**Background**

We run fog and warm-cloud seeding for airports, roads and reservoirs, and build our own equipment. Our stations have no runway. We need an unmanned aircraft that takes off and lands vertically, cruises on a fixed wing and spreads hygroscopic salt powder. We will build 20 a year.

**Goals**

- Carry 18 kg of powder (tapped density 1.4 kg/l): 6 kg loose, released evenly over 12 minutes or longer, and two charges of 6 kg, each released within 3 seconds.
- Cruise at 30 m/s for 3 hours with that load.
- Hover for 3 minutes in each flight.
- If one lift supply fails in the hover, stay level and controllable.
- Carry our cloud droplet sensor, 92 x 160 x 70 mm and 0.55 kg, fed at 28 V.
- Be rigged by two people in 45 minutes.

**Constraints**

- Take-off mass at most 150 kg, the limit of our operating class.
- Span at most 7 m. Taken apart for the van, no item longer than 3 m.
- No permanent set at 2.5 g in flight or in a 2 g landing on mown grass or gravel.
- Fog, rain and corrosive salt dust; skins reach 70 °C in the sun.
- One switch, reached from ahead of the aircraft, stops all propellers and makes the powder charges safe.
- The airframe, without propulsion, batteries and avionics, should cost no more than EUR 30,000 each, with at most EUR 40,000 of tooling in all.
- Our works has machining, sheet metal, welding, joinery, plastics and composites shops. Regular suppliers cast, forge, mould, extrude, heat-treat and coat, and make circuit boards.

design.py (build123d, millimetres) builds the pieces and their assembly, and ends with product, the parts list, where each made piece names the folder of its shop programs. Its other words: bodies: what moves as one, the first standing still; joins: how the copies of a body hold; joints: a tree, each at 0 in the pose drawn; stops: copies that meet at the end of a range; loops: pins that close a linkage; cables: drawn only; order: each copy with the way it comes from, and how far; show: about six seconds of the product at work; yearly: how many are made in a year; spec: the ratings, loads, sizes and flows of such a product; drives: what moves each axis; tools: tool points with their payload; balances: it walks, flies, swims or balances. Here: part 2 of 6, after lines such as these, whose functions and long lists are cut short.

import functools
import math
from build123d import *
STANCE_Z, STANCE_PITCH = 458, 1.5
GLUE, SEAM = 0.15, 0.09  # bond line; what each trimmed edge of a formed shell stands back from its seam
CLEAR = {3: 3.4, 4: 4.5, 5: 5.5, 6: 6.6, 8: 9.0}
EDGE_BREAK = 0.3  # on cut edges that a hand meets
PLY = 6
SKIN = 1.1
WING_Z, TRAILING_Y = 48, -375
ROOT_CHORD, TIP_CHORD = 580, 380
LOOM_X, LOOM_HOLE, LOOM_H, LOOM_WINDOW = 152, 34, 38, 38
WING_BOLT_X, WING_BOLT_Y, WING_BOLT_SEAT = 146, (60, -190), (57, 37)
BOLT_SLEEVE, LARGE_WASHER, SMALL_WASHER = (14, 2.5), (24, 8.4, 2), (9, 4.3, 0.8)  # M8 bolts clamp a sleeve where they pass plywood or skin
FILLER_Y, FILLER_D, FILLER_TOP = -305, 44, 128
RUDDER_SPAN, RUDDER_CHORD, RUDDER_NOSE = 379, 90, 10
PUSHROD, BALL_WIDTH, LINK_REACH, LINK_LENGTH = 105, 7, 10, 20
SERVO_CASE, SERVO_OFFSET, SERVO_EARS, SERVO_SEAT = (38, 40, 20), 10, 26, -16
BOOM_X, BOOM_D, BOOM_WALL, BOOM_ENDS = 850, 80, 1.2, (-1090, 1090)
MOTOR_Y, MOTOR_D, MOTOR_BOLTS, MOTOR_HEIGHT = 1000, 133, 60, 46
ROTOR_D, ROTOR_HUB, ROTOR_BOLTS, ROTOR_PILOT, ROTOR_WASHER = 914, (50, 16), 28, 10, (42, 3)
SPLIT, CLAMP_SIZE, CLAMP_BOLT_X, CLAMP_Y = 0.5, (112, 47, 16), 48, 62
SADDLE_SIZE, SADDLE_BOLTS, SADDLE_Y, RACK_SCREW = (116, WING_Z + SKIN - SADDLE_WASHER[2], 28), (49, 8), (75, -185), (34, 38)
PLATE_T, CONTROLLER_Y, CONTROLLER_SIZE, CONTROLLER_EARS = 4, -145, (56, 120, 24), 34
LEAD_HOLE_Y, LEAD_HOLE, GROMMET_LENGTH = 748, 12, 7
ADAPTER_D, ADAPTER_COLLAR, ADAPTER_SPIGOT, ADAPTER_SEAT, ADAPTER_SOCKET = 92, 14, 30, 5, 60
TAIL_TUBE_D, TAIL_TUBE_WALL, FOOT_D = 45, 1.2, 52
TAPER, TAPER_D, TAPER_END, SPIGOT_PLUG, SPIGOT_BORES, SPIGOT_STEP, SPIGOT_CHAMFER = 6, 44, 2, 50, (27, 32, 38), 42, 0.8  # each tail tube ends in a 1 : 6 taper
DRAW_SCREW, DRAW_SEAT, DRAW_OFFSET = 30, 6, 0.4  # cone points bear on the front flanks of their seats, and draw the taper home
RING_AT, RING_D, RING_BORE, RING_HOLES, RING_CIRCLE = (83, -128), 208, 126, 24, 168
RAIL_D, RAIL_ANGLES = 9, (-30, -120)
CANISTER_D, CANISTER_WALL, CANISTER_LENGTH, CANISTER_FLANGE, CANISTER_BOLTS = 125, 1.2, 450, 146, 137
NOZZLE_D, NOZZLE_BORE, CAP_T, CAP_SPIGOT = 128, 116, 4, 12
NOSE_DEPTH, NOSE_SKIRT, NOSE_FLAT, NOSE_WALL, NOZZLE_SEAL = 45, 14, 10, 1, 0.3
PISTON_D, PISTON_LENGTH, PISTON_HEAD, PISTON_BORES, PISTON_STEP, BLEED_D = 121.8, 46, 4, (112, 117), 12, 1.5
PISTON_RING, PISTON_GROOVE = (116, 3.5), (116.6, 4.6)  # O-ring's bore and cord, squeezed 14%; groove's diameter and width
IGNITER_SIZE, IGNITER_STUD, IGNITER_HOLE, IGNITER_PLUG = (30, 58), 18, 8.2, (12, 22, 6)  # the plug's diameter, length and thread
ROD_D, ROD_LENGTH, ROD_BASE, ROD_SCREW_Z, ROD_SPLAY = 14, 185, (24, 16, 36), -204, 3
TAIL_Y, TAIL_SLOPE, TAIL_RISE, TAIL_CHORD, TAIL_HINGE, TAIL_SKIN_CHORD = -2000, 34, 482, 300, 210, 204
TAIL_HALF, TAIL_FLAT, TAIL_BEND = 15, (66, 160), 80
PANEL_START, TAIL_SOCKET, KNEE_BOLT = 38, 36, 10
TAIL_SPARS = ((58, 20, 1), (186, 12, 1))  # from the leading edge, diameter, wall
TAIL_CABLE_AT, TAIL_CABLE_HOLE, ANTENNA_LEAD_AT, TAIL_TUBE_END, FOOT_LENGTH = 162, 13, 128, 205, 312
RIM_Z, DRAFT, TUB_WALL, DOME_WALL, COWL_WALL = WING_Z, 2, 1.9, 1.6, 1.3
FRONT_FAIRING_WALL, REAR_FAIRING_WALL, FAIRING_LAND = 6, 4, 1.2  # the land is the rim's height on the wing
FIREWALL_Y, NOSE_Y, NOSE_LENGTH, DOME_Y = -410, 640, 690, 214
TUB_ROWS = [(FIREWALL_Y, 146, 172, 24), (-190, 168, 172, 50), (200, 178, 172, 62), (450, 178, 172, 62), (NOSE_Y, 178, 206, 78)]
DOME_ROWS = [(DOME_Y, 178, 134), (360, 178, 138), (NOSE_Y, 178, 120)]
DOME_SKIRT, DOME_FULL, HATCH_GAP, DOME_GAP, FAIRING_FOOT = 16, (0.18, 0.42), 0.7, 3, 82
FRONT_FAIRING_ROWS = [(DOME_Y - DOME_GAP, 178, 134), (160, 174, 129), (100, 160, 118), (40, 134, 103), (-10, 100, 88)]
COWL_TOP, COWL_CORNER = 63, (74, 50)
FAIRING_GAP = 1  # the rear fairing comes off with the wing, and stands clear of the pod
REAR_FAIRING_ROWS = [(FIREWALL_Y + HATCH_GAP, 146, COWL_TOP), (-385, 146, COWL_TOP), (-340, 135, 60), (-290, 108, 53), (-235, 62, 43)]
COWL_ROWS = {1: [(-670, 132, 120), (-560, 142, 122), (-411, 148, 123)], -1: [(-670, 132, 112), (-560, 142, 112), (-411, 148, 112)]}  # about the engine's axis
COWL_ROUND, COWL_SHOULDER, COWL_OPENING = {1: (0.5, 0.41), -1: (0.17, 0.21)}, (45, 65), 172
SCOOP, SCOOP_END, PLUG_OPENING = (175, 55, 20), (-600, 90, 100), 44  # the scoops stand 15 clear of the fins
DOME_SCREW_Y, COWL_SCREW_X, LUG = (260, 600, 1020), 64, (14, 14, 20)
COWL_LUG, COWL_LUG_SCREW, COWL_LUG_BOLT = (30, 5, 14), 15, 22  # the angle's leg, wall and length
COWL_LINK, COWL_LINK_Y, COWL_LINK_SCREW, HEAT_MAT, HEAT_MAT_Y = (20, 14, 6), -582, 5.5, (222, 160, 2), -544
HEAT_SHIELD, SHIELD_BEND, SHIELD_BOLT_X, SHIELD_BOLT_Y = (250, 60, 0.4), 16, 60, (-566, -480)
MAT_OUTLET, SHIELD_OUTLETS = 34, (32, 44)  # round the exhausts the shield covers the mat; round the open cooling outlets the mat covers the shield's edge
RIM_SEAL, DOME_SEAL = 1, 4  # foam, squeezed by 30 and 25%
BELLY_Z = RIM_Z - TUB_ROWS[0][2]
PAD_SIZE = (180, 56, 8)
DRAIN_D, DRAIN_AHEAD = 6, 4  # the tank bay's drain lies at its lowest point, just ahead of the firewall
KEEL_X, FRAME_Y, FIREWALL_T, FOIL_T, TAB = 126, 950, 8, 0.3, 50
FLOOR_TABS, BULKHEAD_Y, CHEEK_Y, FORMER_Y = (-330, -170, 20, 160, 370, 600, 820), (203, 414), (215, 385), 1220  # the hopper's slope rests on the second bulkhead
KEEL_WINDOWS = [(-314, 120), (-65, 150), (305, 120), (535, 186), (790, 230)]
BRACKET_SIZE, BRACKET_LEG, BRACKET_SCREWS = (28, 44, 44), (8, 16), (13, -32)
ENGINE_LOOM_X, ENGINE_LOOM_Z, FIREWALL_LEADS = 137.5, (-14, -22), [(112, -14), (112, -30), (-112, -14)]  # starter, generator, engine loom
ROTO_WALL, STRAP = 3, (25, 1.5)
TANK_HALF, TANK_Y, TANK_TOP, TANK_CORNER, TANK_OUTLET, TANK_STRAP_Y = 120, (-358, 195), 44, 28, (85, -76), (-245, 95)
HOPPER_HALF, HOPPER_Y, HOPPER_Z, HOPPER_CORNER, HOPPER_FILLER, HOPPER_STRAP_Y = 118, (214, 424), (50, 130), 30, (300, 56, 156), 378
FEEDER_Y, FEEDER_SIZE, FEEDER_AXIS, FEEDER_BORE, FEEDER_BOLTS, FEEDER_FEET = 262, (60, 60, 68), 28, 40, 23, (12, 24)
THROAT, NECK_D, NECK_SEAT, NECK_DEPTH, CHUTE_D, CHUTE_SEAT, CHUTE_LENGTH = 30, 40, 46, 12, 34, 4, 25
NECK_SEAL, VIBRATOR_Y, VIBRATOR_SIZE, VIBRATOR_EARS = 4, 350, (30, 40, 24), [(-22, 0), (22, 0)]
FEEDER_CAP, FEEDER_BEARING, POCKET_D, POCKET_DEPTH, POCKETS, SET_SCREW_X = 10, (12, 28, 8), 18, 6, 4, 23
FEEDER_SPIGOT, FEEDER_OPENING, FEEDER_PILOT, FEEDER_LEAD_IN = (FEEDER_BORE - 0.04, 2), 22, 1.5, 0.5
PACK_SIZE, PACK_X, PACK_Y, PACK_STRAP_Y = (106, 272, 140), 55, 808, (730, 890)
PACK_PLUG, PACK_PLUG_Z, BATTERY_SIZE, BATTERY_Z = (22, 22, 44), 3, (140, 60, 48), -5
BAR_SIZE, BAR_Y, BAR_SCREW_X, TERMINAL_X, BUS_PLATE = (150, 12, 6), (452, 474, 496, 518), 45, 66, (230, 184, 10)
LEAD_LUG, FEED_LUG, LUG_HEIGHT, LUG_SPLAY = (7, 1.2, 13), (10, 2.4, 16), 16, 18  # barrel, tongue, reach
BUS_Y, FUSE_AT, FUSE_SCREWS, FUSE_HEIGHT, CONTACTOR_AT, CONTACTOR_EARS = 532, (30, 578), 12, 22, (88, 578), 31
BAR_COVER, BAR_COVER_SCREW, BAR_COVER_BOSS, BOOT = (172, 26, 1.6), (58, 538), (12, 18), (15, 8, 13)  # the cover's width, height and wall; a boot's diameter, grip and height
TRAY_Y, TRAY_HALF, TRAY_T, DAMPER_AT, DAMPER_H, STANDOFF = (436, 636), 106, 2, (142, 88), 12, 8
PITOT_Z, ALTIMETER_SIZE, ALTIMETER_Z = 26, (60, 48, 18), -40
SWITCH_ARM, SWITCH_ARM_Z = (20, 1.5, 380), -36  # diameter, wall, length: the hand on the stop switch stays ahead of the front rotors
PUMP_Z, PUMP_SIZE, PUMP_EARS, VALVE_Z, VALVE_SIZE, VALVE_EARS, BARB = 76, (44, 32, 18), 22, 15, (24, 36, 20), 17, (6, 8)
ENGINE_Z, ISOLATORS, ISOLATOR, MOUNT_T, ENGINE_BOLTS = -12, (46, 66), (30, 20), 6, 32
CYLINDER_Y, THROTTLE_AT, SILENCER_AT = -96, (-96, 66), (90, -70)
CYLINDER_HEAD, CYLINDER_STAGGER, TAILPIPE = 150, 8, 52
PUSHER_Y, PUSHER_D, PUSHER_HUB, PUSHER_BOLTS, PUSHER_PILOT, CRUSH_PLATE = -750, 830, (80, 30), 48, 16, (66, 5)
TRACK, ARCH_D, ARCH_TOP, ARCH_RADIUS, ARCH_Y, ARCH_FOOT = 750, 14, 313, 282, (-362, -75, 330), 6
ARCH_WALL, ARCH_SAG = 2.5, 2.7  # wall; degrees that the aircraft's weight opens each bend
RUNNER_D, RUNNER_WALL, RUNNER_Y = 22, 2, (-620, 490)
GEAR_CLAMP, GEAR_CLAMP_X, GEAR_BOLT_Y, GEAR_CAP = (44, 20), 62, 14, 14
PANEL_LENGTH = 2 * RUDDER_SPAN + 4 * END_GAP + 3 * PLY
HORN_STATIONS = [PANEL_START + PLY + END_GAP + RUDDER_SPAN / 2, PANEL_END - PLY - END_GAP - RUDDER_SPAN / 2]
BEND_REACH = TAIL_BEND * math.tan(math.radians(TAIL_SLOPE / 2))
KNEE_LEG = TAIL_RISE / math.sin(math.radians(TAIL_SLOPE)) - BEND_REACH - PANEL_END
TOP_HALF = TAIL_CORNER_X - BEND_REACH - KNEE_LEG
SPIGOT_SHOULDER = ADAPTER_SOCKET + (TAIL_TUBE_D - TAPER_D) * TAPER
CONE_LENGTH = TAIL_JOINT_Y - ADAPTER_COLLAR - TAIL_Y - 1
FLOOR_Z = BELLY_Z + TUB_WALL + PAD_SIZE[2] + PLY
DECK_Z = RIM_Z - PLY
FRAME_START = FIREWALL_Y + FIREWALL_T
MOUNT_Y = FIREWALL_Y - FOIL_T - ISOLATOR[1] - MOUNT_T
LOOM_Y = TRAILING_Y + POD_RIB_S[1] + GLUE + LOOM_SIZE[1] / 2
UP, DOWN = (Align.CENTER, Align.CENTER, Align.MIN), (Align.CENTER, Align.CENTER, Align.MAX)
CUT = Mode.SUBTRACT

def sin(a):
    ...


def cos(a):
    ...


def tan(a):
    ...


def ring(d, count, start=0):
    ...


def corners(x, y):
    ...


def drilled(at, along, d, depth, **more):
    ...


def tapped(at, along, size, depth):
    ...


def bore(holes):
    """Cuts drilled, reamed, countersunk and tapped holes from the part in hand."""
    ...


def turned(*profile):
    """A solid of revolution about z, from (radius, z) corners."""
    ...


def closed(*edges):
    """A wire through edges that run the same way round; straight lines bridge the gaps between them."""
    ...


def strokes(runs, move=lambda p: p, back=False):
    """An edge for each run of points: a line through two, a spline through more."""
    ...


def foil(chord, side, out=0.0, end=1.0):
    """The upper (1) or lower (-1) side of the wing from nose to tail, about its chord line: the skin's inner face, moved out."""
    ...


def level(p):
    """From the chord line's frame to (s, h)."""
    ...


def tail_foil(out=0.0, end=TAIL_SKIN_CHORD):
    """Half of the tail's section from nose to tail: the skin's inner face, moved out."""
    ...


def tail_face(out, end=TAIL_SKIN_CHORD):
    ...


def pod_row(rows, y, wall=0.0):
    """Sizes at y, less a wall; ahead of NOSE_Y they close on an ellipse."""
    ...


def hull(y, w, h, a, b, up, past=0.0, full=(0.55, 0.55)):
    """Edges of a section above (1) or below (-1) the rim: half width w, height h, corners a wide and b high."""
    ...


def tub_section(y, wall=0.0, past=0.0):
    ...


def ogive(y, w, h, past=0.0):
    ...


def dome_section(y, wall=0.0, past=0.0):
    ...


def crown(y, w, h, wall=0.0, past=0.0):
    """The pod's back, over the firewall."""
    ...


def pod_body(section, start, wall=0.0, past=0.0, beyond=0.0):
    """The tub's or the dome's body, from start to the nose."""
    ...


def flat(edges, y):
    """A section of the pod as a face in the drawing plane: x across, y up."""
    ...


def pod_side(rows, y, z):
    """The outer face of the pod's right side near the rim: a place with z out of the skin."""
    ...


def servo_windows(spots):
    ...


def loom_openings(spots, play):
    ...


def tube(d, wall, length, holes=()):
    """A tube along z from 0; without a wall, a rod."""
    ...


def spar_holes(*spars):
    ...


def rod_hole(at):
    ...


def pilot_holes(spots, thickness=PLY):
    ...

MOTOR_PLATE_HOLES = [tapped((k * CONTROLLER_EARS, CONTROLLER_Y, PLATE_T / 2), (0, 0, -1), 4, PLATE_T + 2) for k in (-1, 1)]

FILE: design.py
def make_motor_plate():
    with BuildPart() as plate:
        with BuildSketch() as outline:
            Rectangle(CLAMP_SIZE[0] + 2, 2 * CLAMP_Y + CLAMP_SIZE[2] + 2)
            Rectangle(2 * CONTROLLER_EARS + 16, CONTROLLER_SIZE[1] / 2 - CONTROLLER_Y, align=(Align.CENTER, Align.MAX))
            fillet(outline.vertices(), 6)
            with Locations(*corners(CLAMP_BOLT_X, CLAMP_Y), *ring(MOTOR_BOLTS, 4, 45)):
                Circle(CLEAR[5] / 2, mode=CUT)
            Circle(18, mode=CUT)
            with GridLocations(84, 0, 2, 1):
                SlotOverall(76, 16, rotation=90, mode=CUT)
            with Locations((0, CONTROLLER_Y + 4)):
                RectangleRounded(44, 96, 10, mode=CUT)
        extrude(amount=PLATE_T / 2, both=True)
        bore(MOTOR_PLATE_HOLES)
    return plate.part


def hub_washer(size, pilot, spots, screw):
    with BuildPart() as washer:
        Cylinder(size[0] / 2, size[1])
        Hole(pilot / 2)
        with Locations(*spots):
            Hole(CLEAR[screw] / 2)
    return washer.part


def make_rotor_washer():
    return hub_washer(ROTOR_WASHER, ROTOR_PILOT, ring(ROTOR_BOLTS, 4, 45), 4)


def make_crush_plate():
    return hub_washer(CRUSH_PLATE, PUSHER_PILOT, ring(PUSHER_BOLTS, 6, 30), 6)


def spun_nose(d):
    """An elliptical cap with a skirt, its tip at z = 0."""
    with BuildPart() as nose:
        for wall, mode in ((0, Mode.ADD), (NOSE_WALL, CUT)):
            with BuildSketch(Plane.XZ):
                with BuildLine():
                    EllipticalCenterArc((NOSE_FLAT, NOSE_DEPTH), d / 2 - NOSE_FLAT - wall, NOSE_DEPTH - wall, start_angle=270, arc_size=90)
                    Polyline((d / 2 - wall, NOSE_DEPTH), (d / 2 - wall, NOSE_DEPTH + NOSE_SKIRT), (0, NOSE_DEPTH + NOSE_SKIRT), (0, wall), (NOSE_FLAT, wall))
                make_face()
            revolve(axis=Axis.Z, mode=mode)
    return nose.part


BOOM_FIT = BOOM_D - 2 * BOOM_WALL - 2 * GLUE


def make_boom_nose():
    return spun_nose(BOOM_FIT)


def taper_d(z):
    return TAPER_D + (z - ADAPTER_SOCKET) / TAPER


LOCK_Y = ADAPTER_COLLAR / 2
ADAPTER_HOLES = [tapped((0, k * ADAPTER_D / 2, LOCK_Y), (0, -k, 0), 6, 31) for k in (-1, 1)]
ADAPTER_STEPS = [(BOOM_FIT, -ADAPTER_SPIGOT, 0), (ADAPTER_D, 0, ADAPTER_COLLAR),
                 (ADAPTER_D - 2 * SKIN - 0.8, ADAPTER_COLLAR, ADAPTER_COLLAR + ADAPTER_SEAT), (TAIL_TUBE_D + 6, ADAPTER_COLLAR + ADAPTER_SEAT, ADAPTER_SOCKET)]
ADAPTER_RECESS = BOOM_D - 7
ADAPTER_TAPER = [(TAPER_D + 1.5, ADAPTER_SOCKET), (taper_d(ADAPTER_SOCKET - 1), ADAPTER_SOCKET - 1), (taper_d(0), 0)]  # diameter and z, from the lead-in


def make_tail_adapter():
    with BuildPart() as adapter:
        for d, start, end in ADAPTER_STEPS:
            with Locations((0, 0, start)):
                Cylinder(d / 2, end - start, align=UP)
        chamfer(adapter.edges().filter_by(GeomType.CIRCLE).sort_by(Axis.Z)[0], 1)
        Cylinder(ADAPTER_RECESS / 2, ADAPTER_SPIGOT, align=DOWN, mode=CUT)
        add(turned((0, ADAPTER_SOCKET), *[(d / 2, z) for d, z in ADAPTER_TAPER], (0, 0)), mode=CUT)
        bore(ADAPTER_HOLES)
    return adapter.part


SPIGOT_FIT, SPIGOT_END = TAIL_TUBE_D - 2 * TAIL_TUBE_WALL - 2 * GLUE, SPIGOT_SHOULDER + SPIGOT_PLUG
SPIGOT_STEPS = list(zip(SPIGOT_BORES, (TAPER_END, SPIGOT_STEP, SPIGOT_SHOULDER + 4)))  # each bore, and where it starts
DRAW_RADIUS = taper_d(LOCK_Y + DRAW_OFFSET) / 2
SPIGOT_HOLES = [drilled((0, k * (DRAW_RADIUS + 0.5), LOCK_Y + DRAW_OFFSET), (0, -k, 0), 2.5, 7, countersink=DRAW_SEAT + 1) for k in (-1, 1)]


def make_tail_spigot():
    """Bonded into the tail tube; its taper seats in the adapter."""
    with BuildPart() as spigot:
        with Locations((0, 0, TAPER_END)):
            Cone(taper_d(TAPER_END) / 2, TAIL_TUBE_D / 2, SPIGOT_SHOULDER - TAPER_END, align=UP)
        with Locations((0, 0, SPIGOT_SHOULDER)):
            Cylinder(SPIGOT_FIT / 2, SPIGOT_PLUG, align=UP)
        chamfer([spigot.edges().filter_by(GeomType.CIRCLE).sort_by(Axis.Z)[k] for k in (0, -1)], SPIGOT_CHAMFER)
        for d, start in SPIGOT_STEPS:
            with Locations((0, 0, start)):
                Cylinder(d / 2, SPIGOT_END, align=UP, mode=CUT)
        bore(SPIGOT_HOLES)
    return spigot.part


CONE_RADII = (ADAPTER_D / 2 - SKIN, TAIL_TUBE_D / 2 + GLUE)


def make_boom_fairing():
    """Half of the tapered shell over the tail tube."""
    with BuildPart() as shell:
        with BuildSketch():
            Polygon((0, CONE_RADII[0]), (CONE_LENGTH, CONE_RADII[1]), (CONE_LENGTH, CONE_RADII[1] + SKIN), (0, CONE_RADII[0] + SKIN), align=None)
        revolve(axis=Axis.X, revolution_arc=180)
        split(bisect_by=Plane.XY.offset(SEAM))
        split(bisect_by=Plane.YZ.offset(SEAM))
    return shell.part


# ---------------------------------------------------------------- Racks and canisters

def on_ring(k, angle, d=RING_CIRCLE):
    return k * (RING_AT[0] + d / 2 * cos(angle)), RING_AT[1] + d / 2 * sin(angle)


RAIL_SPOTS = [on_ring(k, a) for k in (-1, 1) for a in RAIL_ANGLES]
CANISTER_TURN = -15
CANISTER_ANGLES = [CANISTER_TURN + a for a in (60, 180, 300)]
RACK_THREADS = [tapped((*on_ring(k, a, CANISTER_BOLTS), PLATE_T / 2), (0, 0, -1), 4, PLATE_T + 2) for k in (-1, 1) for a in CANISTER_ANGLES]


def make_rack_plate():
    with BuildPart() as plate:
        with BuildSketch() as outline:
            with Locations(*[(k * RING_AT[0], RING_AT[1]) for k in (-1, 1)]):
                Circle(RING_D / 2)
            with Locations((0, -RACK_SCREW[1] + 10)):
                Rectangle(2 * RING_AT[0], 60, align=(Align.CENTER, Align.MAX))
            fillet(outline.vertices().sort_by_distance((0, -200))[0], 12)
            Circle(BOOM_D / 2 + 2, mode=CUT)
            with Locations(*[(k * RING_AT[0], RING_AT[1]) for k in (-1, 1)]):
                Circle(RING_BORE / 2, mode=CUT)
            with Locations(*[on_ring(k, a) for k in (-1, 1) for a in (90, 60, 30, 0, -60)], *[(0, RING_AT[1] + z) for z in (-42, 0, 42)]):
                Circle(RING_HOLES / 2, mode=CUT)
            with Locations(*RAIL_SPOTS, *[p for k in (-1, 1) for p in ((k * RACK_SCREW[0], -RACK_SCREW[1]), (k * RING_AT[0], ROD_SCREW_Z))]):
                Circle(CLEAR[5] / 2, mode=CUT)
        extrude(amount=PLATE_T / 2, both=True)
        bore(RACK_THREADS)
    return plate.part


def make_canister_tube():
    with BuildPart() as shell:
        add(tube(CANISTER_D, CANISTER_WALL, CANISTER_LENGTH))
        chamfer(shell.edges().filter_by(GeomType.CIRCLE).group_by(SortBy.RADIUS)[-1], EDGE_BREAK)
    return shell.part


CAP_FIT = CANISTER_D - 2 * CANISTER_WALL - 2 * GLUE
CAP_HOLES = [drilled((x, y, CAP_T), (0, 0, -1), CLEAR[4], CAP_T + 3) for x, y in ring(CANISTER_BOLTS, 3, 60)]


def make_canister_cap():
    """Open over the whole bore, so that the powder can't jam; its spigot stops the piston."""
    with BuildPart() as cap:
        Cylinder(CANISTER_FLANGE / 2, CAP_T, align=UP)
        Cylinder(CAP_FIT / 2, CAP_SPIGOT, align=DOWN)
        chamfer(cap.edges().filter_by(GeomType.CIRCLE).sort_by(Axis.Z)[0], 1)
        Hole(NOZZLE_BORE / 2)
        bore(CAP_HOLES)
    return cap.part


def make_nozzle_seal():
    with BuildPart() as seal:
        with BuildSketch():
            Circle(NOZZLE_D / 2)
        extrude(amount=NOZZLE_SEAL)
    return seal.part


def make_canister_nose():
    with BuildPart() as nose:
        add(spun_nose(CAP_FIT))
        Hole(IGNITER_HOLE / 2)
    return nose.part


def make_piston():
    """A cup, its head at z = 0. The bleed hole evens out the pressure in the climb, and lets the gas out after the shot."""
    with BuildPart() as piston:
        Cylinder(PISTON_D / 2, PISTON_LENGTH, align=DOWN)
        chamfer(piston.edges().sort_by(Axis.Z)[-1], 1)
        for d, start in zip(PISTON_BORES, (PISTON_HEAD, PISTON_STEP)):
            with Locations((0, 0, -start)):
                Cylinder(d / 2, PISTON_LENGTH, align=DOWN, mode=CUT)
        with BuildSketch(Plane.XY.offset(-PISTON_HEAD)):
            Circle(PISTON_D)
            Circle(PISTON_GROOVE[0] / 2, mode=CUT)
        extrude(amount=-PISTON_GROOVE[1], mode=CUT)
        Hole(BLEED_D / 2)
    return piston.part


ROD_BASE_HOLES = [tapped((0, -ROD_BASE[1] / 2, ROD_BASE[2] - 8), (0, 1, 0), 5, ROD_BASE[1] + 2), tapped((0, 0, 0), (0, 0, 1), 8, 15)]
LUG_HOLES = [tapped((0, LUG[1] / 2, LUG[2] / 2), (0, -1, 0), 4, LUG[1] + 2)]


def block(size, holes):
    with BuildPart() as piece:
        Box(*size, align=UP)
        bore(holes)
    return piece.part


def make_rod_base():
    return block(ROD_BASE, ROD_BASE_HOLES)


def make_hatch_lug():
    return block(LUG, LUG_HOLES)


# ---------------------------------------------------------------- Tail

RUDDER_HINGE = (-TAIL_HINGE, 0)
PANEL_MIDDLE = PANEL_START + PANEL_LENGTH / 2
TAIL_WINDOWS = [(s - PANEL_MIDDLE, PUSHROD - SERVO_OFFSET - TAIL_HINGE) for s in HORN_STATIONS]


def tail_skin(windows):
    with BuildPart() as skin:
        with BuildSketch(Plane.YZ):
            add(Face(closed(*strokes(tail_foil()), *strokes(tail_foil(SKIN), back=True))))
        extrude(amount=PANEL_LENGTH / 2 - SEAM, both=True)
        split(bisect_by=Plane.XY.offset(SEAM))
        with Locations((0, -TAIL_SKIN_CHORD + 0.5, 0)):
            Box(3 * PANEL_LENGTH, 10, 60, align=(Align.CENTER, Align.MAX, Align.CENTER), mode=CUT)
        if windows:
            extrude(servo_windows(windows), amount=2 * TAIL_HALF, mode=CUT)
    return skin.part


def make_tail_outer_skin():
    return tail_skin([])


def make_tail_inner_skin():
    return tail_skin(TAIL_WINDOWS)


def tail_holes():
    spar_holes(*[((-c, 0), d) for c, d, _ in TAIL_SPARS], ((-TAIL_CABLE_AT, 0), TAIL_CABLE_HOLE))


def make_tail_hinge_rib():
    with BuildPart() as rib:
        with BuildSketch():
            add(tail_face(-GLUE))
            with Locations(RUDDER_HINGE):
                Circle(RUDDER_NOSE - 0.5)
            tail_holes()
            with Locations((-112, 0)):
                SlotOverall(64, 16, mode=CUT)
        extrude(amount=PLY / 2, both=True)
        bore(rod_hole(RUDDER_HINGE))
    return rib.part


def make_tail_servo_rib():
    with BuildPart() as rib:
        with BuildSketch():
            add(tail_face(-GLUE))
            with Locations(RUDDER_HINGE):
                Rectangle(2 * RUDDER_NOSE + 4, 40, mode=CUT)
            tail_holes()
            with Locations((-112, 0)):
                SlotOverall(64, 16, mode=CUT)
        extrude(amount=PLY / 2, both=True)
    return rib.part


def make_tail_foot():
    """A sleeve over the tail tube, with the root of the panel on its -x side."""
    room, taper = TAIL_TUBE_D / 2 + GLUE, FOOT_LENGTH - 70
    with BuildPart() as foot:
        with BuildSketch():
            with BuildLine():
                EllipticalCenterArc((0, -taper), FOOT_D / 2, 70, start_angle=270, arc_size=90)
                Polyline((FOOT_D / 2, -taper), (FOOT_D / 2, 0), (0, 0), (0, -FOOT_LENGTH))
            make_face()
        revolve(axis=Axis.Y)
        extrude(Plane.YZ * tail_face(SKIN, TAIL_CHORD).moved(Pos(0.5, 0)), amount=PANEL_START, dir=(-1, 0, 0))
        split(bisect_by=Plane.XZ)  # a flat on the nose
        with BuildSketch():
            Polygon((0, 1), (0, -taper - 42), (room - 5, -taper - 22), (room, -taper), (room, 1), align=None)
        revolve(axis=Axis.Y, mode=CUT)
        for chord, d, reach in [*[(c, d + 0.6, FOOT_D / 2) for c, d, _ in TAIL_SPARS], (TAIL_CABLE_AT, TAIL_CABLE_HOLE, 0)]:
            with BuildSketch(Plane.YZ.offset(-PANEL_START)):  # teardrop holes
                with Locations((-chord, 0)):
                    Circle(d / 2)
                    Rectangle(d / 2, d / 2, rotation=135, align=Align.MIN)
            extrude(amount=PANEL_START + reach, mode=CUT)
    return foot.part


TOP_HOLE = [drilled((0, -ANTENNA_LEAD_AT, TAIL_HALF + SKIN), (0, 0, -1), 8, 5)]  # the antenna's lead above, a drain below


def make_tail_top_skin():
    with BuildPart() as skin:
        with BuildSketch(Plane.YZ):
            add(Face(closed(*strokes(tail_foil(0, TAIL_CHORD)), *strokes(tail_foil(SKIN, TAIL_CHORD), back=True))))
        extrude(amount=TOP_HALF - SEAM, both=True)
        split(bisect_by=Plane.XY.offset(SEAM))
        bore(TOP_HOLE)
    return skin.part


def make_tail_top_rib():
    with BuildPart() as rib:
        with BuildSketch():
            add(tail_face(-GLUE, TAIL_CHORD - 25))
            tail_holes()
            with Locations((-112, 0)):
                SlotOverall(64, 16, mode=CUT)
        extrude(amount=PLY / 2, both=True)
    return rib.part


KNEE_CORNER = KNEE_LEG + BEND_REACH
KNEE_HOLES = [drilled((Pos(KNEE_CORNER, -TAIL_SPARS[0][0], 0) * Rot(0, slope, 0) * Pos(way * (KNEE_CORNER - KNEE_BOLT), 0, TAIL_HALF + SKIN + 1)).position,
                      (-sin(slope), 0, -cos(slope)), CLEAR[4], 2 * TAIL_HALF + 6) for way, slope in ((-1, 0), (1, TAIL_SLOPE))]


def make_tail_knee():
    """It starts along x and bends down; the spars' sockets meet in its middle."""
    with BuildSketch(Plane.YZ.offset(KNEE_LEG)) as section:
        add(tail_face(SKIN, TAIL_CHORD))
        with Locations((-123, 0)):
            SlotOverall(98, 22, mode=CUT)
    face, bend = section.sketch.faces()[0], Axis((KNEE_LEG, 0, -TAIL_BEND), (0, 1, 0))
    down, reach = Vector(cos(TAIL_SLOPE), 0, -sin(TAIL_SLOPE)), KNEE_CORNER
    with BuildPart() as knee:
        extrude(face, amount=KNEE_LEG, dir=(-1, 0, 0))
        revolve(face, bend, TAIL_SLOPE)
        extrude(face.rotate(bend, TAIL_SLOPE), amount=KNEE_LEG, dir=down)
        for chord, d, _ in TAIL_SPARS:
            corner = Vector(reach, -chord, 0)
            mitre = Plane(corner, z_dir=down + Vector(1, 0, 0))
            for way, keep in ((Vector(-1, 0, 0), Keep.BOTTOM), (down, Keep.TOP)):
                add(Solid.make_cylinder(d / 2 + GLUE, reach + d, Plane(corner + way * (reach + 1), z_dir=-way)).split(mitre, keep), mode=CUT)
        bore(KNEE_HOLES)
    return knee.part


# ---------------------------------------------------------------- Pod

AIR = Pos(0, 0, STANCE_Z) * Rot(STANCE_PITCH, 0, 0)
GROUND = AIR.inverse()
ARCH_AT = [(GROUND * Pos(0, y, ARCH_TOP)).position for y in ARCH_Y]
GEAR_BOLTS = [(k * GEAR_CLAMP_X, j * GEAR_BOLT_Y) for k in (-1, 1) for j in (-1, 1)]
ARMING_PLACE = Location(Plane((0, FORMER_Y - 10 + SWITCH_ARM[2], SWITCH_ARM_Z), x_dir=(1, 0, 0), z_dir=(0, 1, 0)))  # the front end of the switch's arm
TUB_HOLES = ([drilled((x, at.Y + y, BELLY_Z), (0, 0, 1), 6.5, 8) for at in ARCH_AT for x, y in GEAR_BOLTS]
             + [drilled((x, FEEDER_Y + y, BELLY_Z), (0, 0, 1), 9, 8) for x, y in corners(*FEEDER_FEET)]  # the way to the feeder's screws
             + [drilled((0, FEEDER_Y, BELLY_Z), (0, 0, 1), CHUTE_D + 1, 16), drilled((0, NOSE_Y + NOSE_LENGTH + 2, PITOT_Z), (0, -1, 0), 12.4, 24),
                drilled((0, NOSE_Y, RIM_Z - TUB_ROWS[-1][2] - 1), (0, 0, 1), DRAIN_D, 8),  # drain
                drilled((0, FRAME_START + DRAIN_AHEAD, BELLY_Z - 1), (0, 0, 1), DRAIN_D, 8),  # drain for rain and spilt petrol
                drilled((0, NOSE_Y + NOSE_LENGTH + 2, SWITCH_ARM_Z), (0, -1, 0), SWITCH_ARM[0] + 2 * GLUE, 92)])
DOME_SEATS = [pod_side(DOME_ROWS, y, RIM_Z + LUG[0] / 2) for y in DOME_SCREW_Y]
DOME_HOLES = [drilled(Vector(k * p.origin.X, p.origin.Y, p.origin.Z) - way, way, 5, 7)
              for p in map(Plane, DOME_SEATS) for k in (-1, 1) for way in [Vector(-k * p.z_dir.X, -p.z_dir.Y, 0)]]


def make_tub():
    with BuildPart() as tub:
        add(pod_body(tub_section, FIREWALL_Y, past=-HATCH_GAP))
        add(pod_body(tub_section, FIREWALL_Y, TUB_WALL, 3, 3), mode=CUT)
        bore(TUB_HOLES)
    return tub.part


def make_dome():
    with BuildPart() as dome:
        add(pod_body(dome_section, DOME_Y))
        add(pod_body(dome_section, DOME_Y, DOME_WALL, 3, 3), mode=CUT)
        bore(DOME_HOLES)
    return dome.part


def rim_face(wall):
    """The tub's rim under the dome, seen from above."""
    stations = [*range(DOME_Y, NOSE_Y - 25, 50), *[NOSE_Y + (NOSE_LENGTH - wall) * sin(a) for a in range(0, 90, 5)]]
    edge = [(pod_row(TUB_ROWS, y, wall)[0], y) for y in stations]
    return Face(closed(Edge.make_spline(edge), Edge.make_spline([(-x, y) for x, y in edge[::-1]])))


def make_rim_seal():
    with BuildPart() as seal:
        with BuildSketch():
            add(rim_face(0))
            add(rim_face(TUB_WALL), mode=CUT)
        extrude(amount=RIM_SEAL)
    return seal.part


def make_dome_seal():
    """It shuts the dome's rear end against rain."""
    with BuildPart() as seal:
        with BuildSketch():
            add(flat(dome_section(DOME_Y), DOME_Y))
        extrude(amount=DOME_SEAL / 2, both=True)
    return seal.part


def under_wing():
    """All that lies below the centre wing's upper face and its bond line."""
    move = lambda p: Vector(-200, TRAILING_Y + level(p).X, WING_Z + SKIN + level(p).Y)
    top, nose = strokes(foil(ROOT_CHORD, 1, SKIN + GLUE), move)[0], foil(ROOT_CHORD, 1, SKIN + GLUE)[0][0]
    base = Edge.make_line((-200, (top @ 1).Y, WING_Z - 9), (-200, move(nose).Y, WING_Z - 9))
    return Solid.extrude(Face(closed(top, base)), (400, 0, 0))


def seat_on_wing(fairing):
    """Cuts the solid fairing in hand to the wing. Its rim ends in an upright land, not in a feather edge."""
    with Locations((0, 0, FAIRING_LAND)):
        add(under_wing(), mode=CUT)
    extrude(fairing.faces().filter_by(GeomType.EXTRUSION), amount=FAIRING_LAND, dir=(0, 0, -1))


def make_front_fairing():
    """It sits on the wing's upper skin alone, and comes off the pod with it."""
    with BuildPart() as fairing:
        add(Solid.make_loft([closed(*ogive(*row)) for row in FRONT_FAIRING_ROWS]))
        seat_on_wing(fairing)
        rows = [(y + (k == 0) - (y < 0), w - FRONT_FAIRING_WALL, h - FRONT_FAIRING_WALL) for k, (y, w, h) in enumerate(FRONT_FAIRING_ROWS)]
        add(Solid.make_loft([closed(*ogive(*row, 3)) for row in rows]), mode=CUT)
        split(bisect_by=Plane.XY.offset(FAIRING_FOOT))
    return fairing.part


def make_rear_fairing():
    """It stands clear of deck, firewall and cowl angles, so that it carries none of the load between wing and pod."""
    with BuildPart() as fairing:
        add(Solid.make_loft([closed(*crown(*row, past=-FAIRING_GAP)) for row in REAR_FAIRING_ROWS]))
        seat_on_wing(fairing)
        rows = [(y - (k == 0) + (y > -240), w, h) for k, (y, w, h) in enumerate(REAR_FAIRING_ROWS)]
        add(Solid.make_loft([closed(*crown(*row, REAR_FAIRING_WALL + 0.2, 3)) for row in rows]), mode=CUT)
        bore([drilled((0, FILLER_Y, RIM_Z), (0, 0, 1), FILLER_D + 4, COWL_TOP + 5)])
    return fairing.part

def cowl_body(up, wall, beyond):
    """The upper (1) or lower (-1) half: a shoulder that closes to the round opening, and an air scoop on each side."""
    rows, (length, sweep), shares = COWL_ROWS[up], COWL_SHOULDER, COWL_ROUND[up]
    rear, front = rows[0][0], rows[-1][0] + beyond

    def section(y, w, h, a, b, past=beyond):
        return closed(*hull(y, w, h, a, b, up, past)).moved(Pos(0, 0, ENGINE_Z - RIM_Z))

    def shoulder(angle):
        middles = [(COWL_OPENING / 2 - size * cos(sweep)) / (1 - cos(sweep)) for size in rows[0][1:]]
        w, h = ((size - middle) * cos(angle) + middle for size, middle in zip(rows[0][1:], middles))
        a, b = (share + (0.95 - share) * min(angle / sweep, 1) ** 3 for share in shares)
        inset = wall * cos(angle)
        return section(rear - (length / sin(sweep) - wall) * sin(angle), w - inset, h - inset, a * w - inset, b * h - inset)

    (wide, high, corner), (start, reach, root) = [size - wall for size in SCOOP], SCOOP_END
    scoop = lambda angle, y=start: section(y - (reach - wall) * sin(angle), root + (wide - root) * cos(angle), high, corner, corner, beyond + 1)
    with BuildPart() as body:
        add(Solid.make_loft([shoulder(angle) for angle in (0, 22, 44, sweep)]))
        add(Solid.make_loft([shoulder(angle) for angle in (sweep, 80)]))
        add(Solid.make_loft([section(y, w - wall, h - wall, shares[0] * w - wall, shares[1] * h - wall) for y, w, h in [*rows[:-1], (front, *rows[-1][1:])]]))
        add(Solid.make_loft([scoop(angle) for angle in (0, 28, 56, 84)]))
        add(Solid.make_loft([scoop(0), scoop(0, front + 1)]))
        extrude(body.faces().sort_by(Axis.Y)[0], amount=beyond)
    return body.part


COWL_SCREW_Y = FIREWALL_Y - FOIL_T - COWL_LUG_SCREW
COWL_SEATS = [(k * COWL_SCREW_X, z, way) for z, way in ((RIM_Z + COWL_TOP, 1), (BELLY_Z, -1)) for k in (-1, 1)]
COWL_OUTLETS = [drilled((x, -598, BELLY_Z - 4), (0, 0, 1), 40, 12) for x in (-SILENCER_AT[0], -30, 30, SILENCER_AT[0])]  # exhaust and cooling air
SHIELD_BOLTS = [(k * SHIELD_BOLT_X, y) for k in (-1, 1) for y in SHIELD_BOLT_Y]
COWL_HOLES = {up: [drilled((x, COWL_SCREW_Y, z + way), (0, 0, -way), 4.8, 6) for x, z, way in COWL_SEATS if way == up]
              + (COWL_OUTLETS + [drilled((x, y, BELLY_Z - 1), (0, 0, 1), 4.8, 6) for x, y in SHIELD_BOLTS]) * (up < 0)
              + [drilled((k * (SCOOP[0] + 1), MOUNT_Y + CYLINDER_Y + k * CYLINDER_STAGGER, ENGINE_Z), (-k, 0, 0), PLUG_OPENING, 6) for k in (-1, 1)]
              + [drilled((k * (SCOOP[0] + 1), COWL_LINK_Y, ENGINE_Z + up * COWL_LINK_SCREW), (-k, 0, 0), 4.8, 6) for k in (-1, 1)] for up in (1, -1)}
COWL_LUG_HOLES = [tapped((COWL_LUG_SCREW, 0, 0), (0, 1, 0), 4, COWL_LUG[1] + 2), drilled((0, COWL_LUG_BOLT, 0), (1, 0, 0), CLEAR[4], COWL_LUG[1] + 3)]
COWL_LINK_HOLES = [tapped((k * COWL_LINK_SCREW, 0, COWL_LINK[2]), (0, 0, -1), 4, COWL_LINK[2] + 2) for k in (-1, 1)]


def make_cowl_lug():
    """An angle: the leg along y is bolted through the firewall, the other takes the cowl's screw."""
    leg, wall, length = COWL_LUG
    with BuildPart() as lug:
        with BuildSketch():
            Rectangle(leg, wall, align=Align.MIN)
            Rectangle(wall, leg, align=Align.MIN)
        extrude(amount=length / 2, both=True)
        bore(COWL_LUG_HOLES)
    return lug.part


def make_cowl_link():
    return block(COWL_LINK, COWL_LINK_HOLES)


def floor_holes(exhaust, cooling):
    """The outlets and the shield's bolt holes, in the sketch in hand."""
    for outlet, d in zip(COWL_OUTLETS, (exhaust, cooling, cooling, exhaust)):
        with Locations(tuple(outlet["at"][:2])):
            Circle(d / 2, mode=CUT)
    with Locations(*SHIELD_BOLTS):
        Circle(CLEAR[4] / 2, mode=CUT)


def make_heat_mat():
    """It lies between the cowl's floor and the heat shield."""
    with BuildPart() as mat:
        with BuildSketch():
            with Locations((0, HEAT_MAT_Y)):
                RectangleRounded(*HEAT_MAT[:2], 8)
            floor_holes(MAT_OUTLET, MAT_OUTLET)
        extrude(amount=HEAT_MAT[2])
    return mat.part


def shield_blank(width):
    with BuildSketch() as blank:
        with Locations((0, HEAT_MAT_Y)):
            Rectangle(width, HEAT_MAT[1])
        floor_holes(*SHIELD_OUTLETS)
    return blank.sketch


def make_heat_shield():
    """A trough under and beside the silencers, with air between its sides and the cowl."""
    width, height, sheet = HEAT_SHIELD
    with BuildPart() as shield:
        for inset, mode in ((0, Mode.ADD), (sheet, CUT)):
            with BuildSketch(Plane.XZ.offset(-HEAT_MAT_Y)) as section:
                with Locations((0, inset)):
                    Rectangle(width - 2 * inset, height, align=(Align.CENTER, Align.MIN))
                fillet(section.vertices().group_by(Axis.Y)[0], SHIELD_BEND + sheet - inset)
            extrude(amount=HEAT_MAT[1] / 2, both=True, mode=mode)
        extrude(shield_blank(2 * width), amount=height, mode=Mode.INTERSECT)
    return shield.part


def cowl(up):
    with BuildPart() as half:
        add(cowl_body(up, 0, 2))
        add(cowl_body(up, COWL_WALL, 5), mode=CUT)
        split(bisect_by=Plane.XY.offset(ENGINE_Z + up * SEAM), keep=Keep.TOP if up > 0 else Keep.BOTTOM)
        split(bisect_by=Plane.XZ.offset(-COWL_ROWS[up][-1][0]))
        split(bisect_by=Plane.XZ.offset(COWL_SHOULDER[0] - COWL_ROWS[up][0][0]), keep=Keep.BOTTOM)
        bore(COWL_HOLES[up])
    return half.part


def make_upper_cowl():
    return cowl(1)


def make_lower_cowl():
    return cowl(-1)


ISOLATOR_SPOTS = [(x, ENGINE_Z + z) for x, z in corners(*ISOLATORS)]
KEEL_TAB_Z = (-82, -32)
FUEL_SCREWS = [spot for k in (-1, 1) for spot in ((0, PUMP_Z + k * PUMP_EARS), (TANK_OUTLET[0] + k * VALVE_EARS, VALVE_Z))]
COWL_LUG_SPOTS = [(x, z - way * (COWL_WALL + 2 * GLUE + COWL_LUG_BOLT)) for x, z, way in COWL_SEATS]


def firewall_outline(stud_hole):
    """Only the pump's steel outlet, bolts and leads in grommets pass it."""
    with BuildSketch() as wall:
        add(flat([*crown(FIREWALL_Y, TUB_ROWS[0][1], COWL_TOP, REAR_FAIRING_WALL + FAIRING_GAP + 0.2), *tub_section(FIREWALL_Y, TUB_WALL + GLUE)], FIREWALL_Y))
        for d, spots in ((stud_hole, ISOLATOR_SPOTS), (CLEAR[4], COWL_LUG_SPOTS), (LEAD_HOLE, FIREWALL_LEADS), (BARB[0] + 2 * GLUE, [(0, PUMP_Z)])):
            with Locations(*spots):
                Circle(d / 2, mode=CUT)
    return wall.sketch


def keel_slots():
    with Locations(*[(k * (KEEL_X + PLY / 2), sum(KEEL_TAB_Z) / 2) for k in (-1, 1)]):
        Rectangle(PLY + 2 * GLUE, TAB + 2 * GLUE, mode=CUT)


def make_firewall():
    with BuildPart() as wall:
        with BuildSketch():
            add(firewall_outline(BOLT_SLEEVE[0] + 2 * GLUE))
            keel_slots()
        extrude(amount=FIREWALL_T / 2, both=True)
        bore(pilot_holes(FUEL_SCREWS, FIREWALL_T))
    return wall.part


def make_firewall_foil():
    with BuildPart() as sheet:
        with BuildSketch():
            add(firewall_outline(CLEAR[8]))
        extrude(amount=FOIL_T / 2, both=True)
    return sheet.part


def former(y):
    return flat(tub_section(y + PLY, TUB_WALL + GLUE), y + PLY).intersect(Face(Wire.make_polygon([(-200, -200), (200, -200), (200, DECK_Z), (-200, DECK_Z)]))).faces()[0]


def strap_slots(half, at):
    with Locations(*[(k * half, at) for k in (-1, 1)]):
        Rectangle(4 * STRAP[1] - 1, STRAP[0] + 2, mode=CUT)


def make_nose_frame():
    with BuildPart() as frame:
        with BuildSketch():
            add(former(FRAME_Y))
            keel_slots()
            strap_slots(BATTERY_SIZE[0] / 2, BATTERY_Z)
            with Locations((ENGINE_LOOM_X + 1, ENGINE_LOOM_Z[0])):
                Circle(LEAD_HOLE / 2, mode=CUT)
            with Locations((0, -84)):
                RectangleRounded(190, 46, 16, mode=CUT)
        extrude(amount=PLY / 2, both=True)
    return frame.part


def make_nose_former():
    with BuildPart() as frame:
        with BuildSketch():
            add(former(FORMER_Y))
            spar_holes(((0, PITOT_Z), 12), ((0, SWITCH_ARM_Z), SWITCH_ARM[0]))
            with Locations((-36, -18), (36, -18)):
                RectangleRounded(38, 44, 18, mode=CUT)
        extrude(amount=PLY / 2, both=True)
    return frame.part


def make_cheek():
    with BuildPart() as cheek:
        with BuildSketch():
            add(flat(tub_section(CHEEK_Y[0], TUB_WALL + GLUE), CHEEK_Y[0]))
            with Locations((KEEL_X + PLY, DECK_Z)):
                Rectangle(80, 150, align=(Align.MIN, Align.MAX), mode=Mode.INTERSECT)
            with Locations((KEEL_X + PLY, -33)):
                RectangleRounded(66, 54, 5, mode=CUT)
        extrude(amount=PLY / 2, both=True)
    return cheek.part


BULKHEAD_TAB_Z = -40


def make_keel():
    with BuildPart() as keel:
        with BuildSketch():
            with Locations((FRAME_START, FLOOR_Z - PLY)):
                Rectangle(FRAME_Y - FRAME_START, DECK_Z - FLOOR_Z + PLY, align=Align.MIN)
            with Locations((FIREWALL_Y + GLUE, KEEL_TAB_Z[0])):
                Rectangle(FRAME_Y + PLY - FIREWALL_Y - 2 * GLUE, TAB, align=Align.MIN)
            with Locations(*[(y, FLOOR_Z - PLY) for y in FLOOR_TABS]):
                Rectangle(TAB + 2 * GLUE, 2 * PLY, mode=CUT)
            with Locations(*[(y, BULKHEAD_TAB_Z) for y in BULKHEAD_Y]):
                Rectangle(PLY + 2 * GLUE, TAB + 2 * GLUE, mode=CUT)
            for y, length in KEEL_WINDOWS:
                with Locations((y, -34)):
                    RectangleRounded(length, 88, 14, mode=CUT)
            with Locations(*[(y + k * BRACKET_SCREWS[0], DECK_Z + BRACKET_SCREWS[1]) for y in WING_BOLT_Y for k in (-1, 1)]):
                Circle(CLEAR[5] / 2, mode=CUT)
        extrude(amount=PLY / 2, both=True)
    return keel.part


STRAPS = [(y, TANK_HALF) for y in TANK_STRAP_Y] + [(HOPPER_STRAP_Y, HOPPER_HALF)] + [(y, PACK_X + PACK_SIZE[0] / 2) for y in PACK_STRAP_Y]


def make_floor():
    with BuildPart() as floor:
        with BuildSketch():
            with Locations((0, FRAME_START)):
                Rectangle(2 * KEEL_X, FRAME_Y - FRAME_START, align=(Align.CENTER, Align.MIN))
            with Locations(*[(0, y) for y in FLOOR_TABS]):
                Rectangle(2 * (KEEL_X + PLY) - GLUE, TAB)
            for y, half in STRAPS:
                strap_slots(half, y)
            with Locations(*[(x, at.Y + y) for at in ARCH_AT for x, y in GEAR_BOLTS]):
                Circle(4, mode=CUT)
            with Locations((0, FEEDER_Y)):
                Circle(CHUTE_D / 2 + 0.5, mode=CUT)
                with Locations(*corners(*FEEDER_FEET)):
                    Circle(CLEAR[4] / 2, mode=CUT)
            for y, length in ((-215, 180), (70, 180), (808, 200)):
                with Locations((0, y)):
                    RectangleRounded(170, length, 25, mode=CUT)
        extrude(amount=PLY / 2, both=True)
    return floor.part


def make_bulkhead():
    with BuildPart() as bulkhead:
        with BuildSketch():
            with Locations((0, FLOOR_Z)):
                Rectangle(2 * KEEL_X, DECK_Z - FLOOR_Z, align=(Align.CENTER, Align.MIN))
            with Locations((0, BULKHEAD_TAB_Z)):
                Rectangle(2 * (KEEL_X + PLY) - GLUE, TAB)
                with GridLocations(118, 0, 2, 1):
                    RectangleRounded(98, 104, 14, mode=CUT)
        extrude(amount=PLY / 2, both=True)
    return bulkhead.part


WING_BOLTS = [(k * WING_BOLT_X, y) for k in (-1, 1) for y in WING_BOLT_Y]
DAMPER_SPOTS = [(x, sum(TRAY_Y) / 2 + y) for x, y in corners(*DAMPER_AT)]


def make_deck():
    stations = [*range(FRAME_START, NOSE_Y, 50), *[NOSE_Y + NOSE_LENGTH * sin(a) for a in range(0, 70, 4)]]
    edge = [(pod_row(TUB_ROWS, y, TUB_WALL)[0] - PLY * tan(DRAFT) - 1.5 * GLUE, y) for y in stations]
    opening = [(KEEL_X, FRAME_START - 1), (KEEL_X, FRAME_Y), (64, FORMER_Y - 24)]
    with BuildPart() as deck:
        with BuildSketch():
            add(Face(closed(Edge.make_spline(edge), Edge.make_spline([(-x, y) for x, y in edge[::-1]]))))
            Polygon(*opening, *[(-x, y) for x, y in opening[::-1]], align=None, mode=CUT)
            for d, spots in ((BOLT_SLEEVE[0] + 2 * GLUE, WING_BOLTS), (CLEAR[4], DAMPER_SPOTS)):
                with Locations(*spots):
                    Circle(d / 2, mode=CUT)
            add(loom_openings([(k * LOOM_X, LOOM_Y) for k in (-1, 1)], GLUE), mode=CUT)
        extrude(amount=PLY / 2, both=True)
    return deck.part


BRACKET_HOLES = ([tapped((WING_BOLT_X - KEEL_X - PLY, 0, 0), (0, -1, 0), 8, BRACKET_LEG[1] + 3)]
                 + [tapped((0, BRACKET_SCREWS[1], k * BRACKET_SCREWS[0]), (1, 0, 0), 5, BRACKET_LEG[0] + 2) for k in (-1, 1)])


def make_wing_bracket():
    (width, height, length), (leg, head) = BRACKET_SIZE, BRACKET_LEG
    with BuildPart() as bracket:
        with BuildSketch() as outline:
            Polygon((0, 0), (0, -height), (leg, -height), (leg, -head), (width, -head), (width, 0), align=None)
            fillet(outline.vertices().sort_by_distance((leg, -head))[0], 6.5)
        extrude(amount=length / 2, both=True)
        bore(BRACKET_HOLES)
    return bracket.part


PAD_HOLES = [tapped((x, y, PAD_SIZE[2] / 2), (0, 0, -1), 5, PAD_SIZE[2] + 2) for x, y in GEAR_BOLTS]


def make_gear_pad():
    with BuildPart() as pad:
        with BuildSketch():
            RectangleRounded(*PAD_SIZE[:2], 10)
            SlotOverall(96, 34, mode=CUT)
        extrude(amount=PAD_SIZE[2] / 2, both=True)
        bore(PAD_HOLES)
    return pad.part


GEAR_BLOCKS = {"Gear cap": GEAR_CAP, **{f"{name} gear block": BELLY_Z - at.Z for name, at in zip(("Rear", "Middle", "Front"), ARCH_AT)}}


def gear_holes(height):
    return [drilled((k * GEAR_BOLT_Y, height, 0), (0, -1, 0), CLEAR[5], height + 3) for k in (-1, 1)]


def make_gear_block(name):
    with BuildPart() as half:
        with BuildSketch() as outline:
            with Locations((0, SPLIT)):
                Rectangle(GEAR_CLAMP[0], GEAR_BLOCKS[name] - SPLIT, align=(Align.CENTER, Align.MIN))
            chamfer(outline.vertices(), 1)
            Circle(ARCH_D / 2, mode=CUT)
        extrude(amount=GEAR_CLAMP[1] / 2, both=True)
        bore(gear_holes(GEAR_BLOCKS[name]))
    return half.part


ARCH_LEG, ARCH_FLAT = ARCH_TOP - ARCH_RADIUS - ARCH_FOOT, TRACK - 2 * ARCH_RADIUS


def make_arch():
    with BuildPart() as arch:
        with BuildLine(Plane.XZ) as path:
            FilletPolyline((-TRACK / 2, ARCH_FOOT), (-TRACK / 2, ARCH_TOP), (TRACK / 2, ARCH_TOP), (TRACK / 2, ARCH_FOOT), radius=ARCH_RADIUS)
        with BuildSketch(Plane((-TRACK / 2, 0, ARCH_FOOT))):
            Circle(ARCH_D / 2)
            Circle(ARCH_D / 2 - ARCH_WALL, mode=CUT)
        sweep(path=path.line)
        bore([drilled((-TRACK, 0, RUNNER_D / 2), (1, 0, 0), 4.2, 2 * TRACK)])
    return arch.part


RUNNER_PLUG = (RUNNER_D - 2 * RUNNER_WALL - 2 * GLUE, 12, 8, 6)  # fit, spigot, head, round


def make_runner_plug():
    fit, spigot, head, radius = RUNNER_PLUG
    with BuildPart() as plug:
        Cylinder(RUNNER_D / 2, head, align=UP)
        fillet(plug.edges().sort_by(Axis.Z)[-1], radius)
        Cylinder(fit / 2, spigot, align=DOWN)
        chamfer(plug.edges().filter_by(GeomType.CIRCLE).sort_by(Axis.Z)[0], 1)
    return plug.part


# ---------------------------------------------------------------- Tank, hopper and feeder

def rounded_box(half, ys, zs, radius, wall):
    box = Solid.make_box(2 * (half - wall), ys[1] - ys[0] - 2 * wall, zs[1] - zs[0] - 2 * wall, Plane((wall - half, ys[0] + wall, zs[0] + wall)))
    return box.fillet(radius - wall, box.edges())


def neck_root(body, radius):
    return body.edges().filter_by(GeomType.CIRCLE).filter_by(lambda e: e.is_closed and abs(e.radius - radius) < 0.01).sort_by(Axis.Z)[0]


def tank_body(wall=0.0, beyond=0.0):
    with BuildPart() as body:
        add(rounded_box(TANK_HALF, TANK_Y, (FLOOR_Z, TANK_TOP), TANK_CORNER, wall))
        with Locations((0, FILLER_Y, 0)):
            Cylinder(FILLER_D / 2 - wall, FILLER_TOP + beyond, align=UP)
        fillet(neck_root(body, FILLER_D / 2 - wall), 1 + wall)
    return body.part


TANK_HOLES = [drilled((TANK_OUTLET[0], TANK_Y[0], TANK_OUTLET[1]), (0, 1, 0), 10, 10)]


def make_tank():
    with BuildPart() as tank:
        add(tank_body())
        add(tank_body(ROTO_WALL, 1), mode=CUT)
        bore(TANK_HOLES)
    return tank.part


FEEDER_Z = FLOOR_Z + FEEDER_AXIS
NECK_Z = FLOOR_Z + FEEDER_SIZE[2] - NECK_DEPTH
FUNNEL_Y, FUNNEL_Z = FEEDER_Y + (NECK_D + 1) / 2, NECK_Z + NECK_DEPTH + 4
FUNNEL_SLOPE = math.degrees(math.atan2(HOPPER_Z[0] - FUNNEL_Z, HOPPER_Y[1] - FUNNEL_Y))
VIBRATOR = Pos(0, VIBRATOR_Y, FUNNEL_Z + (VIBRATOR_Y - FUNNEL_Y) * tan(FUNNEL_SLOPE)) * Rot(FUNNEL_SLOPE + 180, 0, 0)  # it keeps the powder sliding on the flattest wall
HOPPER_HOLES = [drilled((VIBRATOR * Pos(x, y, 1)).position, -Plane(VIBRATOR).z_dir, 8, 4 * ROTO_WALL) for x, y in VIBRATOR_EARS]


def hopper_body(wall=0.0, beyond=0.0):
    wires = []
    middle, lift = sum(HOPPER_Y) / 2, wall / 2
    for y, z, width, length, corner in ((FEEDER_Y, FUNNEL_Z + lift, NECK_D + 1, NECK_D + 1, NECK_D / 2 - 0.5),
                                        *[(middle, z, 2 * HOPPER_HALF, HOPPER_Y[1] - HOPPER_Y[0], HOPPER_CORNER) for z in (HOPPER_Z[0] + lift, HOPPER_Z[1] - wall)]):
        with BuildSketch(Plane((0, y, z))) as section:
            RectangleRounded(width - 2 * wall, length - 2 * wall, corner - wall)
        wires.append(section.sketch.faces()[0].outer_wire())
    with BuildPart() as body:
        add(Solid.make_loft(wires, ruled=True))
        fillet(body.edges().group_by(Axis.Z)[-1], HOPPER_CORNER - 2 - wall)
        with Locations((0, FEEDER_Y, NECK_Z - beyond)):
            Cylinder(NECK_D / 2 - wall, NECK_DEPTH + 6 + beyond, align=UP)
        with Locations((0, HOPPER_FILLER[0], HOPPER_Z[0] + 40)):
            Cylinder(HOPPER_FILLER[1] / 2 - wall, HOPPER_FILLER[2] - HOPPER_Z[0] - 40 + beyond, align=UP)
        fillet(neck_root(body, HOPPER_FILLER[1] / 2 - wall), 3 + wall)
    return body.part


def make_hopper():
    with BuildPart() as hopper:
        add(hopper_body())
        add(hopper_body(ROTO_WALL, 1), mode=CUT)
        bore(HOPPER_HOLES)
    return hopper.part


FEEDER_TOP = FEEDER_SIZE[2] - FEEDER_AXIS
FEEDER_END_HOLES = {k: [tapped((x, y, k * FEEDER_SIZE[0] / 2), (0, 0, -k), 4, 10) for x, y in corners(FEEDER_BOLTS, FEEDER_BOLTS - 1)] for k in (-1, 1)}
FEEDER_FOOT_HOLES = [tapped((x, -FEEDER_AXIS, z), (0, 1, 0), 4, 9) for z, x in corners(*FEEDER_FEET)]
FEEDER_ACCESS = [tapped((FEEDER_SIZE[1] / 2, 0, SET_SCREW_X), (-1, 0, 0), 6, 12)]


def make_feeder_housing():
    """The rotor's bore lies along z, the inlet on +y."""
    with BuildPart() as housing:
        with Locations((0, -FEEDER_AXIS, 0)):
            Box(FEEDER_SIZE[1], FEEDER_SIZE[2], FEEDER_SIZE[0], align=(Align.CENTER, Align.MIN, Align.CENTER))
        Hole(FEEDER_BORE / 2)
        bore([drilled((0, FEEDER_TOP, 0), (0, -1, 0), THROAT, FEEDER_SIZE[2]), drilled((0, FEEDER_TOP, 0), (0, -1, 0), NECK_SEAT, NECK_DEPTH),
              drilled((0, -FEEDER_AXIS, 0), (0, 1, 0), CHUTE_D + 0.2, CHUTE_SEAT)])
        bore(FEEDER_END_HOLES[1] + FEEDER_END_HOLES[-1] + FEEDER_FOOT_HOLES + FEEDER_ACCESS)
    return housing.part


BEARING_SEAT, BEARING_DEPTH = FEEDER_BEARING[1] + 0.03, FEEDER_BEARING[2] + 0.1  # the cap slides over the bearing, which retaining compound holds


def make_feeder_cap():
    """Its spigot centres the bearing in the rotor's bore."""
    with BuildPart() as cap:
        with BuildSketch():
            RectangleRounded(FEEDER_SIZE[1], 2 * FEEDER_AXIS - 1, 3)
        extrude(amount=FEEDER_CAP)
        Cylinder(FEEDER_SPIGOT[0] / 2, FEEDER_SPIGOT[1], align=DOWN)
        Hole(FEEDER_OPENING / 2)
        with Locations((0, 0, BEARING_DEPTH)):
            Cylinder(BEARING_SEAT / 2, BEARING_DEPTH + FEEDER_SPIGOT[1], align=DOWN, mode=CUT)
        chamfer(cap.edges().group_by(Axis.Z)[0], FEEDER_LEAD_IN)
        with Locations(*corners(FEEDER_BOLTS, FEEDER_BOLTS - 1)):
            Hole(CLEAR[4] / 2)
    return cap.part


ROTOR_STEPS = [(FEEDER_BORE - 0.3, FEEDER_SIZE[0] / 2 - FEEDER_SPIGOT[1] - 0.4), (16, FEEDER_SIZE[0] / 2), (FEEDER_BEARING[0] + 0.01, FEEDER_SIZE[0] / 2 + FEEDER_BEARING[2] + 1)]
FEEDER_SHAFT_BORE = drilled((0, 0, ROTOR_STEPS[2][1]), (0, 0, -1), 6.05, 24)
FEEDER_POCKETS = [drilled((x, y, 0), (-x, -y, 0), POCKET_D, POCKET_DEPTH) for x, y in ring(FEEDER_BORE, POCKETS)]
FEEDER_SET_SCREW = [tapped((FEEDER_BORE / 2, 0, SET_SCREW_X), (-1, 0, 0), 4, 19)]


def make_feeder_rotor():
    with BuildPart() as rotor:
        for d, reach in ROTOR_STEPS:
            Cylinder(d / 2, 2 * reach)
        chamfer([rotor.edges().filter_by(GeomType.CIRCLE).sort_by(Axis.Z)[k] for k in (0, -1)], 0.5)
        bore([*FEEDER_POCKETS, FEEDER_SHAFT_BORE, *FEEDER_SET_SCREW])
        with Locations(*[Plane((x, y, 0), z_dir=(-x, -y, 0)) for x, y in ring(FEEDER_BORE - 2 * POCKET_DEPTH, POCKETS)]):
            Cone(POCKET_D / 2, 0, POCKET_D / 2 / tan(59), align=UP, mode=CUT)
    return rotor.part


# ---------------------------------------------------------------- Electrics and engine mount

BAR_SCREWS = [(k * BAR_SCREW_X, y) for k in (-1, 1) for y in BAR_Y]
FUSE_SPOTS, CONTACTOR_SPOTS = ([(k * at[0], at[1] + j * reach) for k in (-1, 1) for j in (-1, 1)] for at, reach in ((FUSE_AT, FUSE_SCREWS), (CONTACTOR_AT, CONTACTOR_EARS)))
BAR_COVER_SPOTS = [(k * BAR_COVER_SCREW[0], BAR_COVER_SCREW[1]) for k in (-1, 1)]
FEED_SPOTS = [(k * FEED_LUG[2], y) for k, y in zip((1, 1, -1, -1), BAR_Y)]
BUS_HOLES = [tapped((x, y - BUS_Y, BUS_PLATE[2] / 2), (0, 0, -1), 4, BUS_PLATE[2] + 2) for x, y in BAR_SCREWS + FUSE_SPOTS + CONTACTOR_SPOTS + BAR_COVER_SPOTS]
BAR_HOLES = ([drilled((k * BAR_SCREW_X, 0, BAR_SIZE[2] / 2), (0, 0, -1), CLEAR[4], BAR_SIZE[2] + 3) for k in (-1, 1)]
             + [tapped((k * TERMINAL_X, 0, BAR_SIZE[2] / 2), (0, 0, -1), 6, BAR_SIZE[2] + 2) for k in (-1, 0, 1)])


def make_bus_plate():
    """The switchgear stands on its front half, and the bars lie across its two legs."""
    with BuildPart() as plate:
        with BuildSketch() as outline:
            Rectangle(BUS_PLATE[0], BUS_PLATE[1] / 2, align=(Align.CENTER, Align.MIN))
            with GridLocations(2 * BAR_SCREW_X, 0, 2, 1):
                Rectangle(20, BUS_PLATE[1] / 2, align=(Align.CENTER, Align.MAX))
            fillet(outline.vertices(), 5)
            with Locations((0, CONTACTOR_AT[1] - BUS_Y)):
                RectangleRounded(28, 64, 8, mode=CUT)
                with GridLocations(2 * CONTACTOR_AT[0], 0, 2, 1):
                    Circle(17, mode=CUT)
        extrude(amount=BUS_PLATE[2] / 2, both=True)
        bore(BUS_HOLES)
    return plate.part


def make_bus_bar():
    with BuildPart() as bar:
        with BuildSketch():
            RectangleRounded(*BAR_SIZE[:2], 3)
        extrude(amount=BAR_SIZE[2] / 2, both=True)
        bore(BAR_HOLES)
    return bar.part
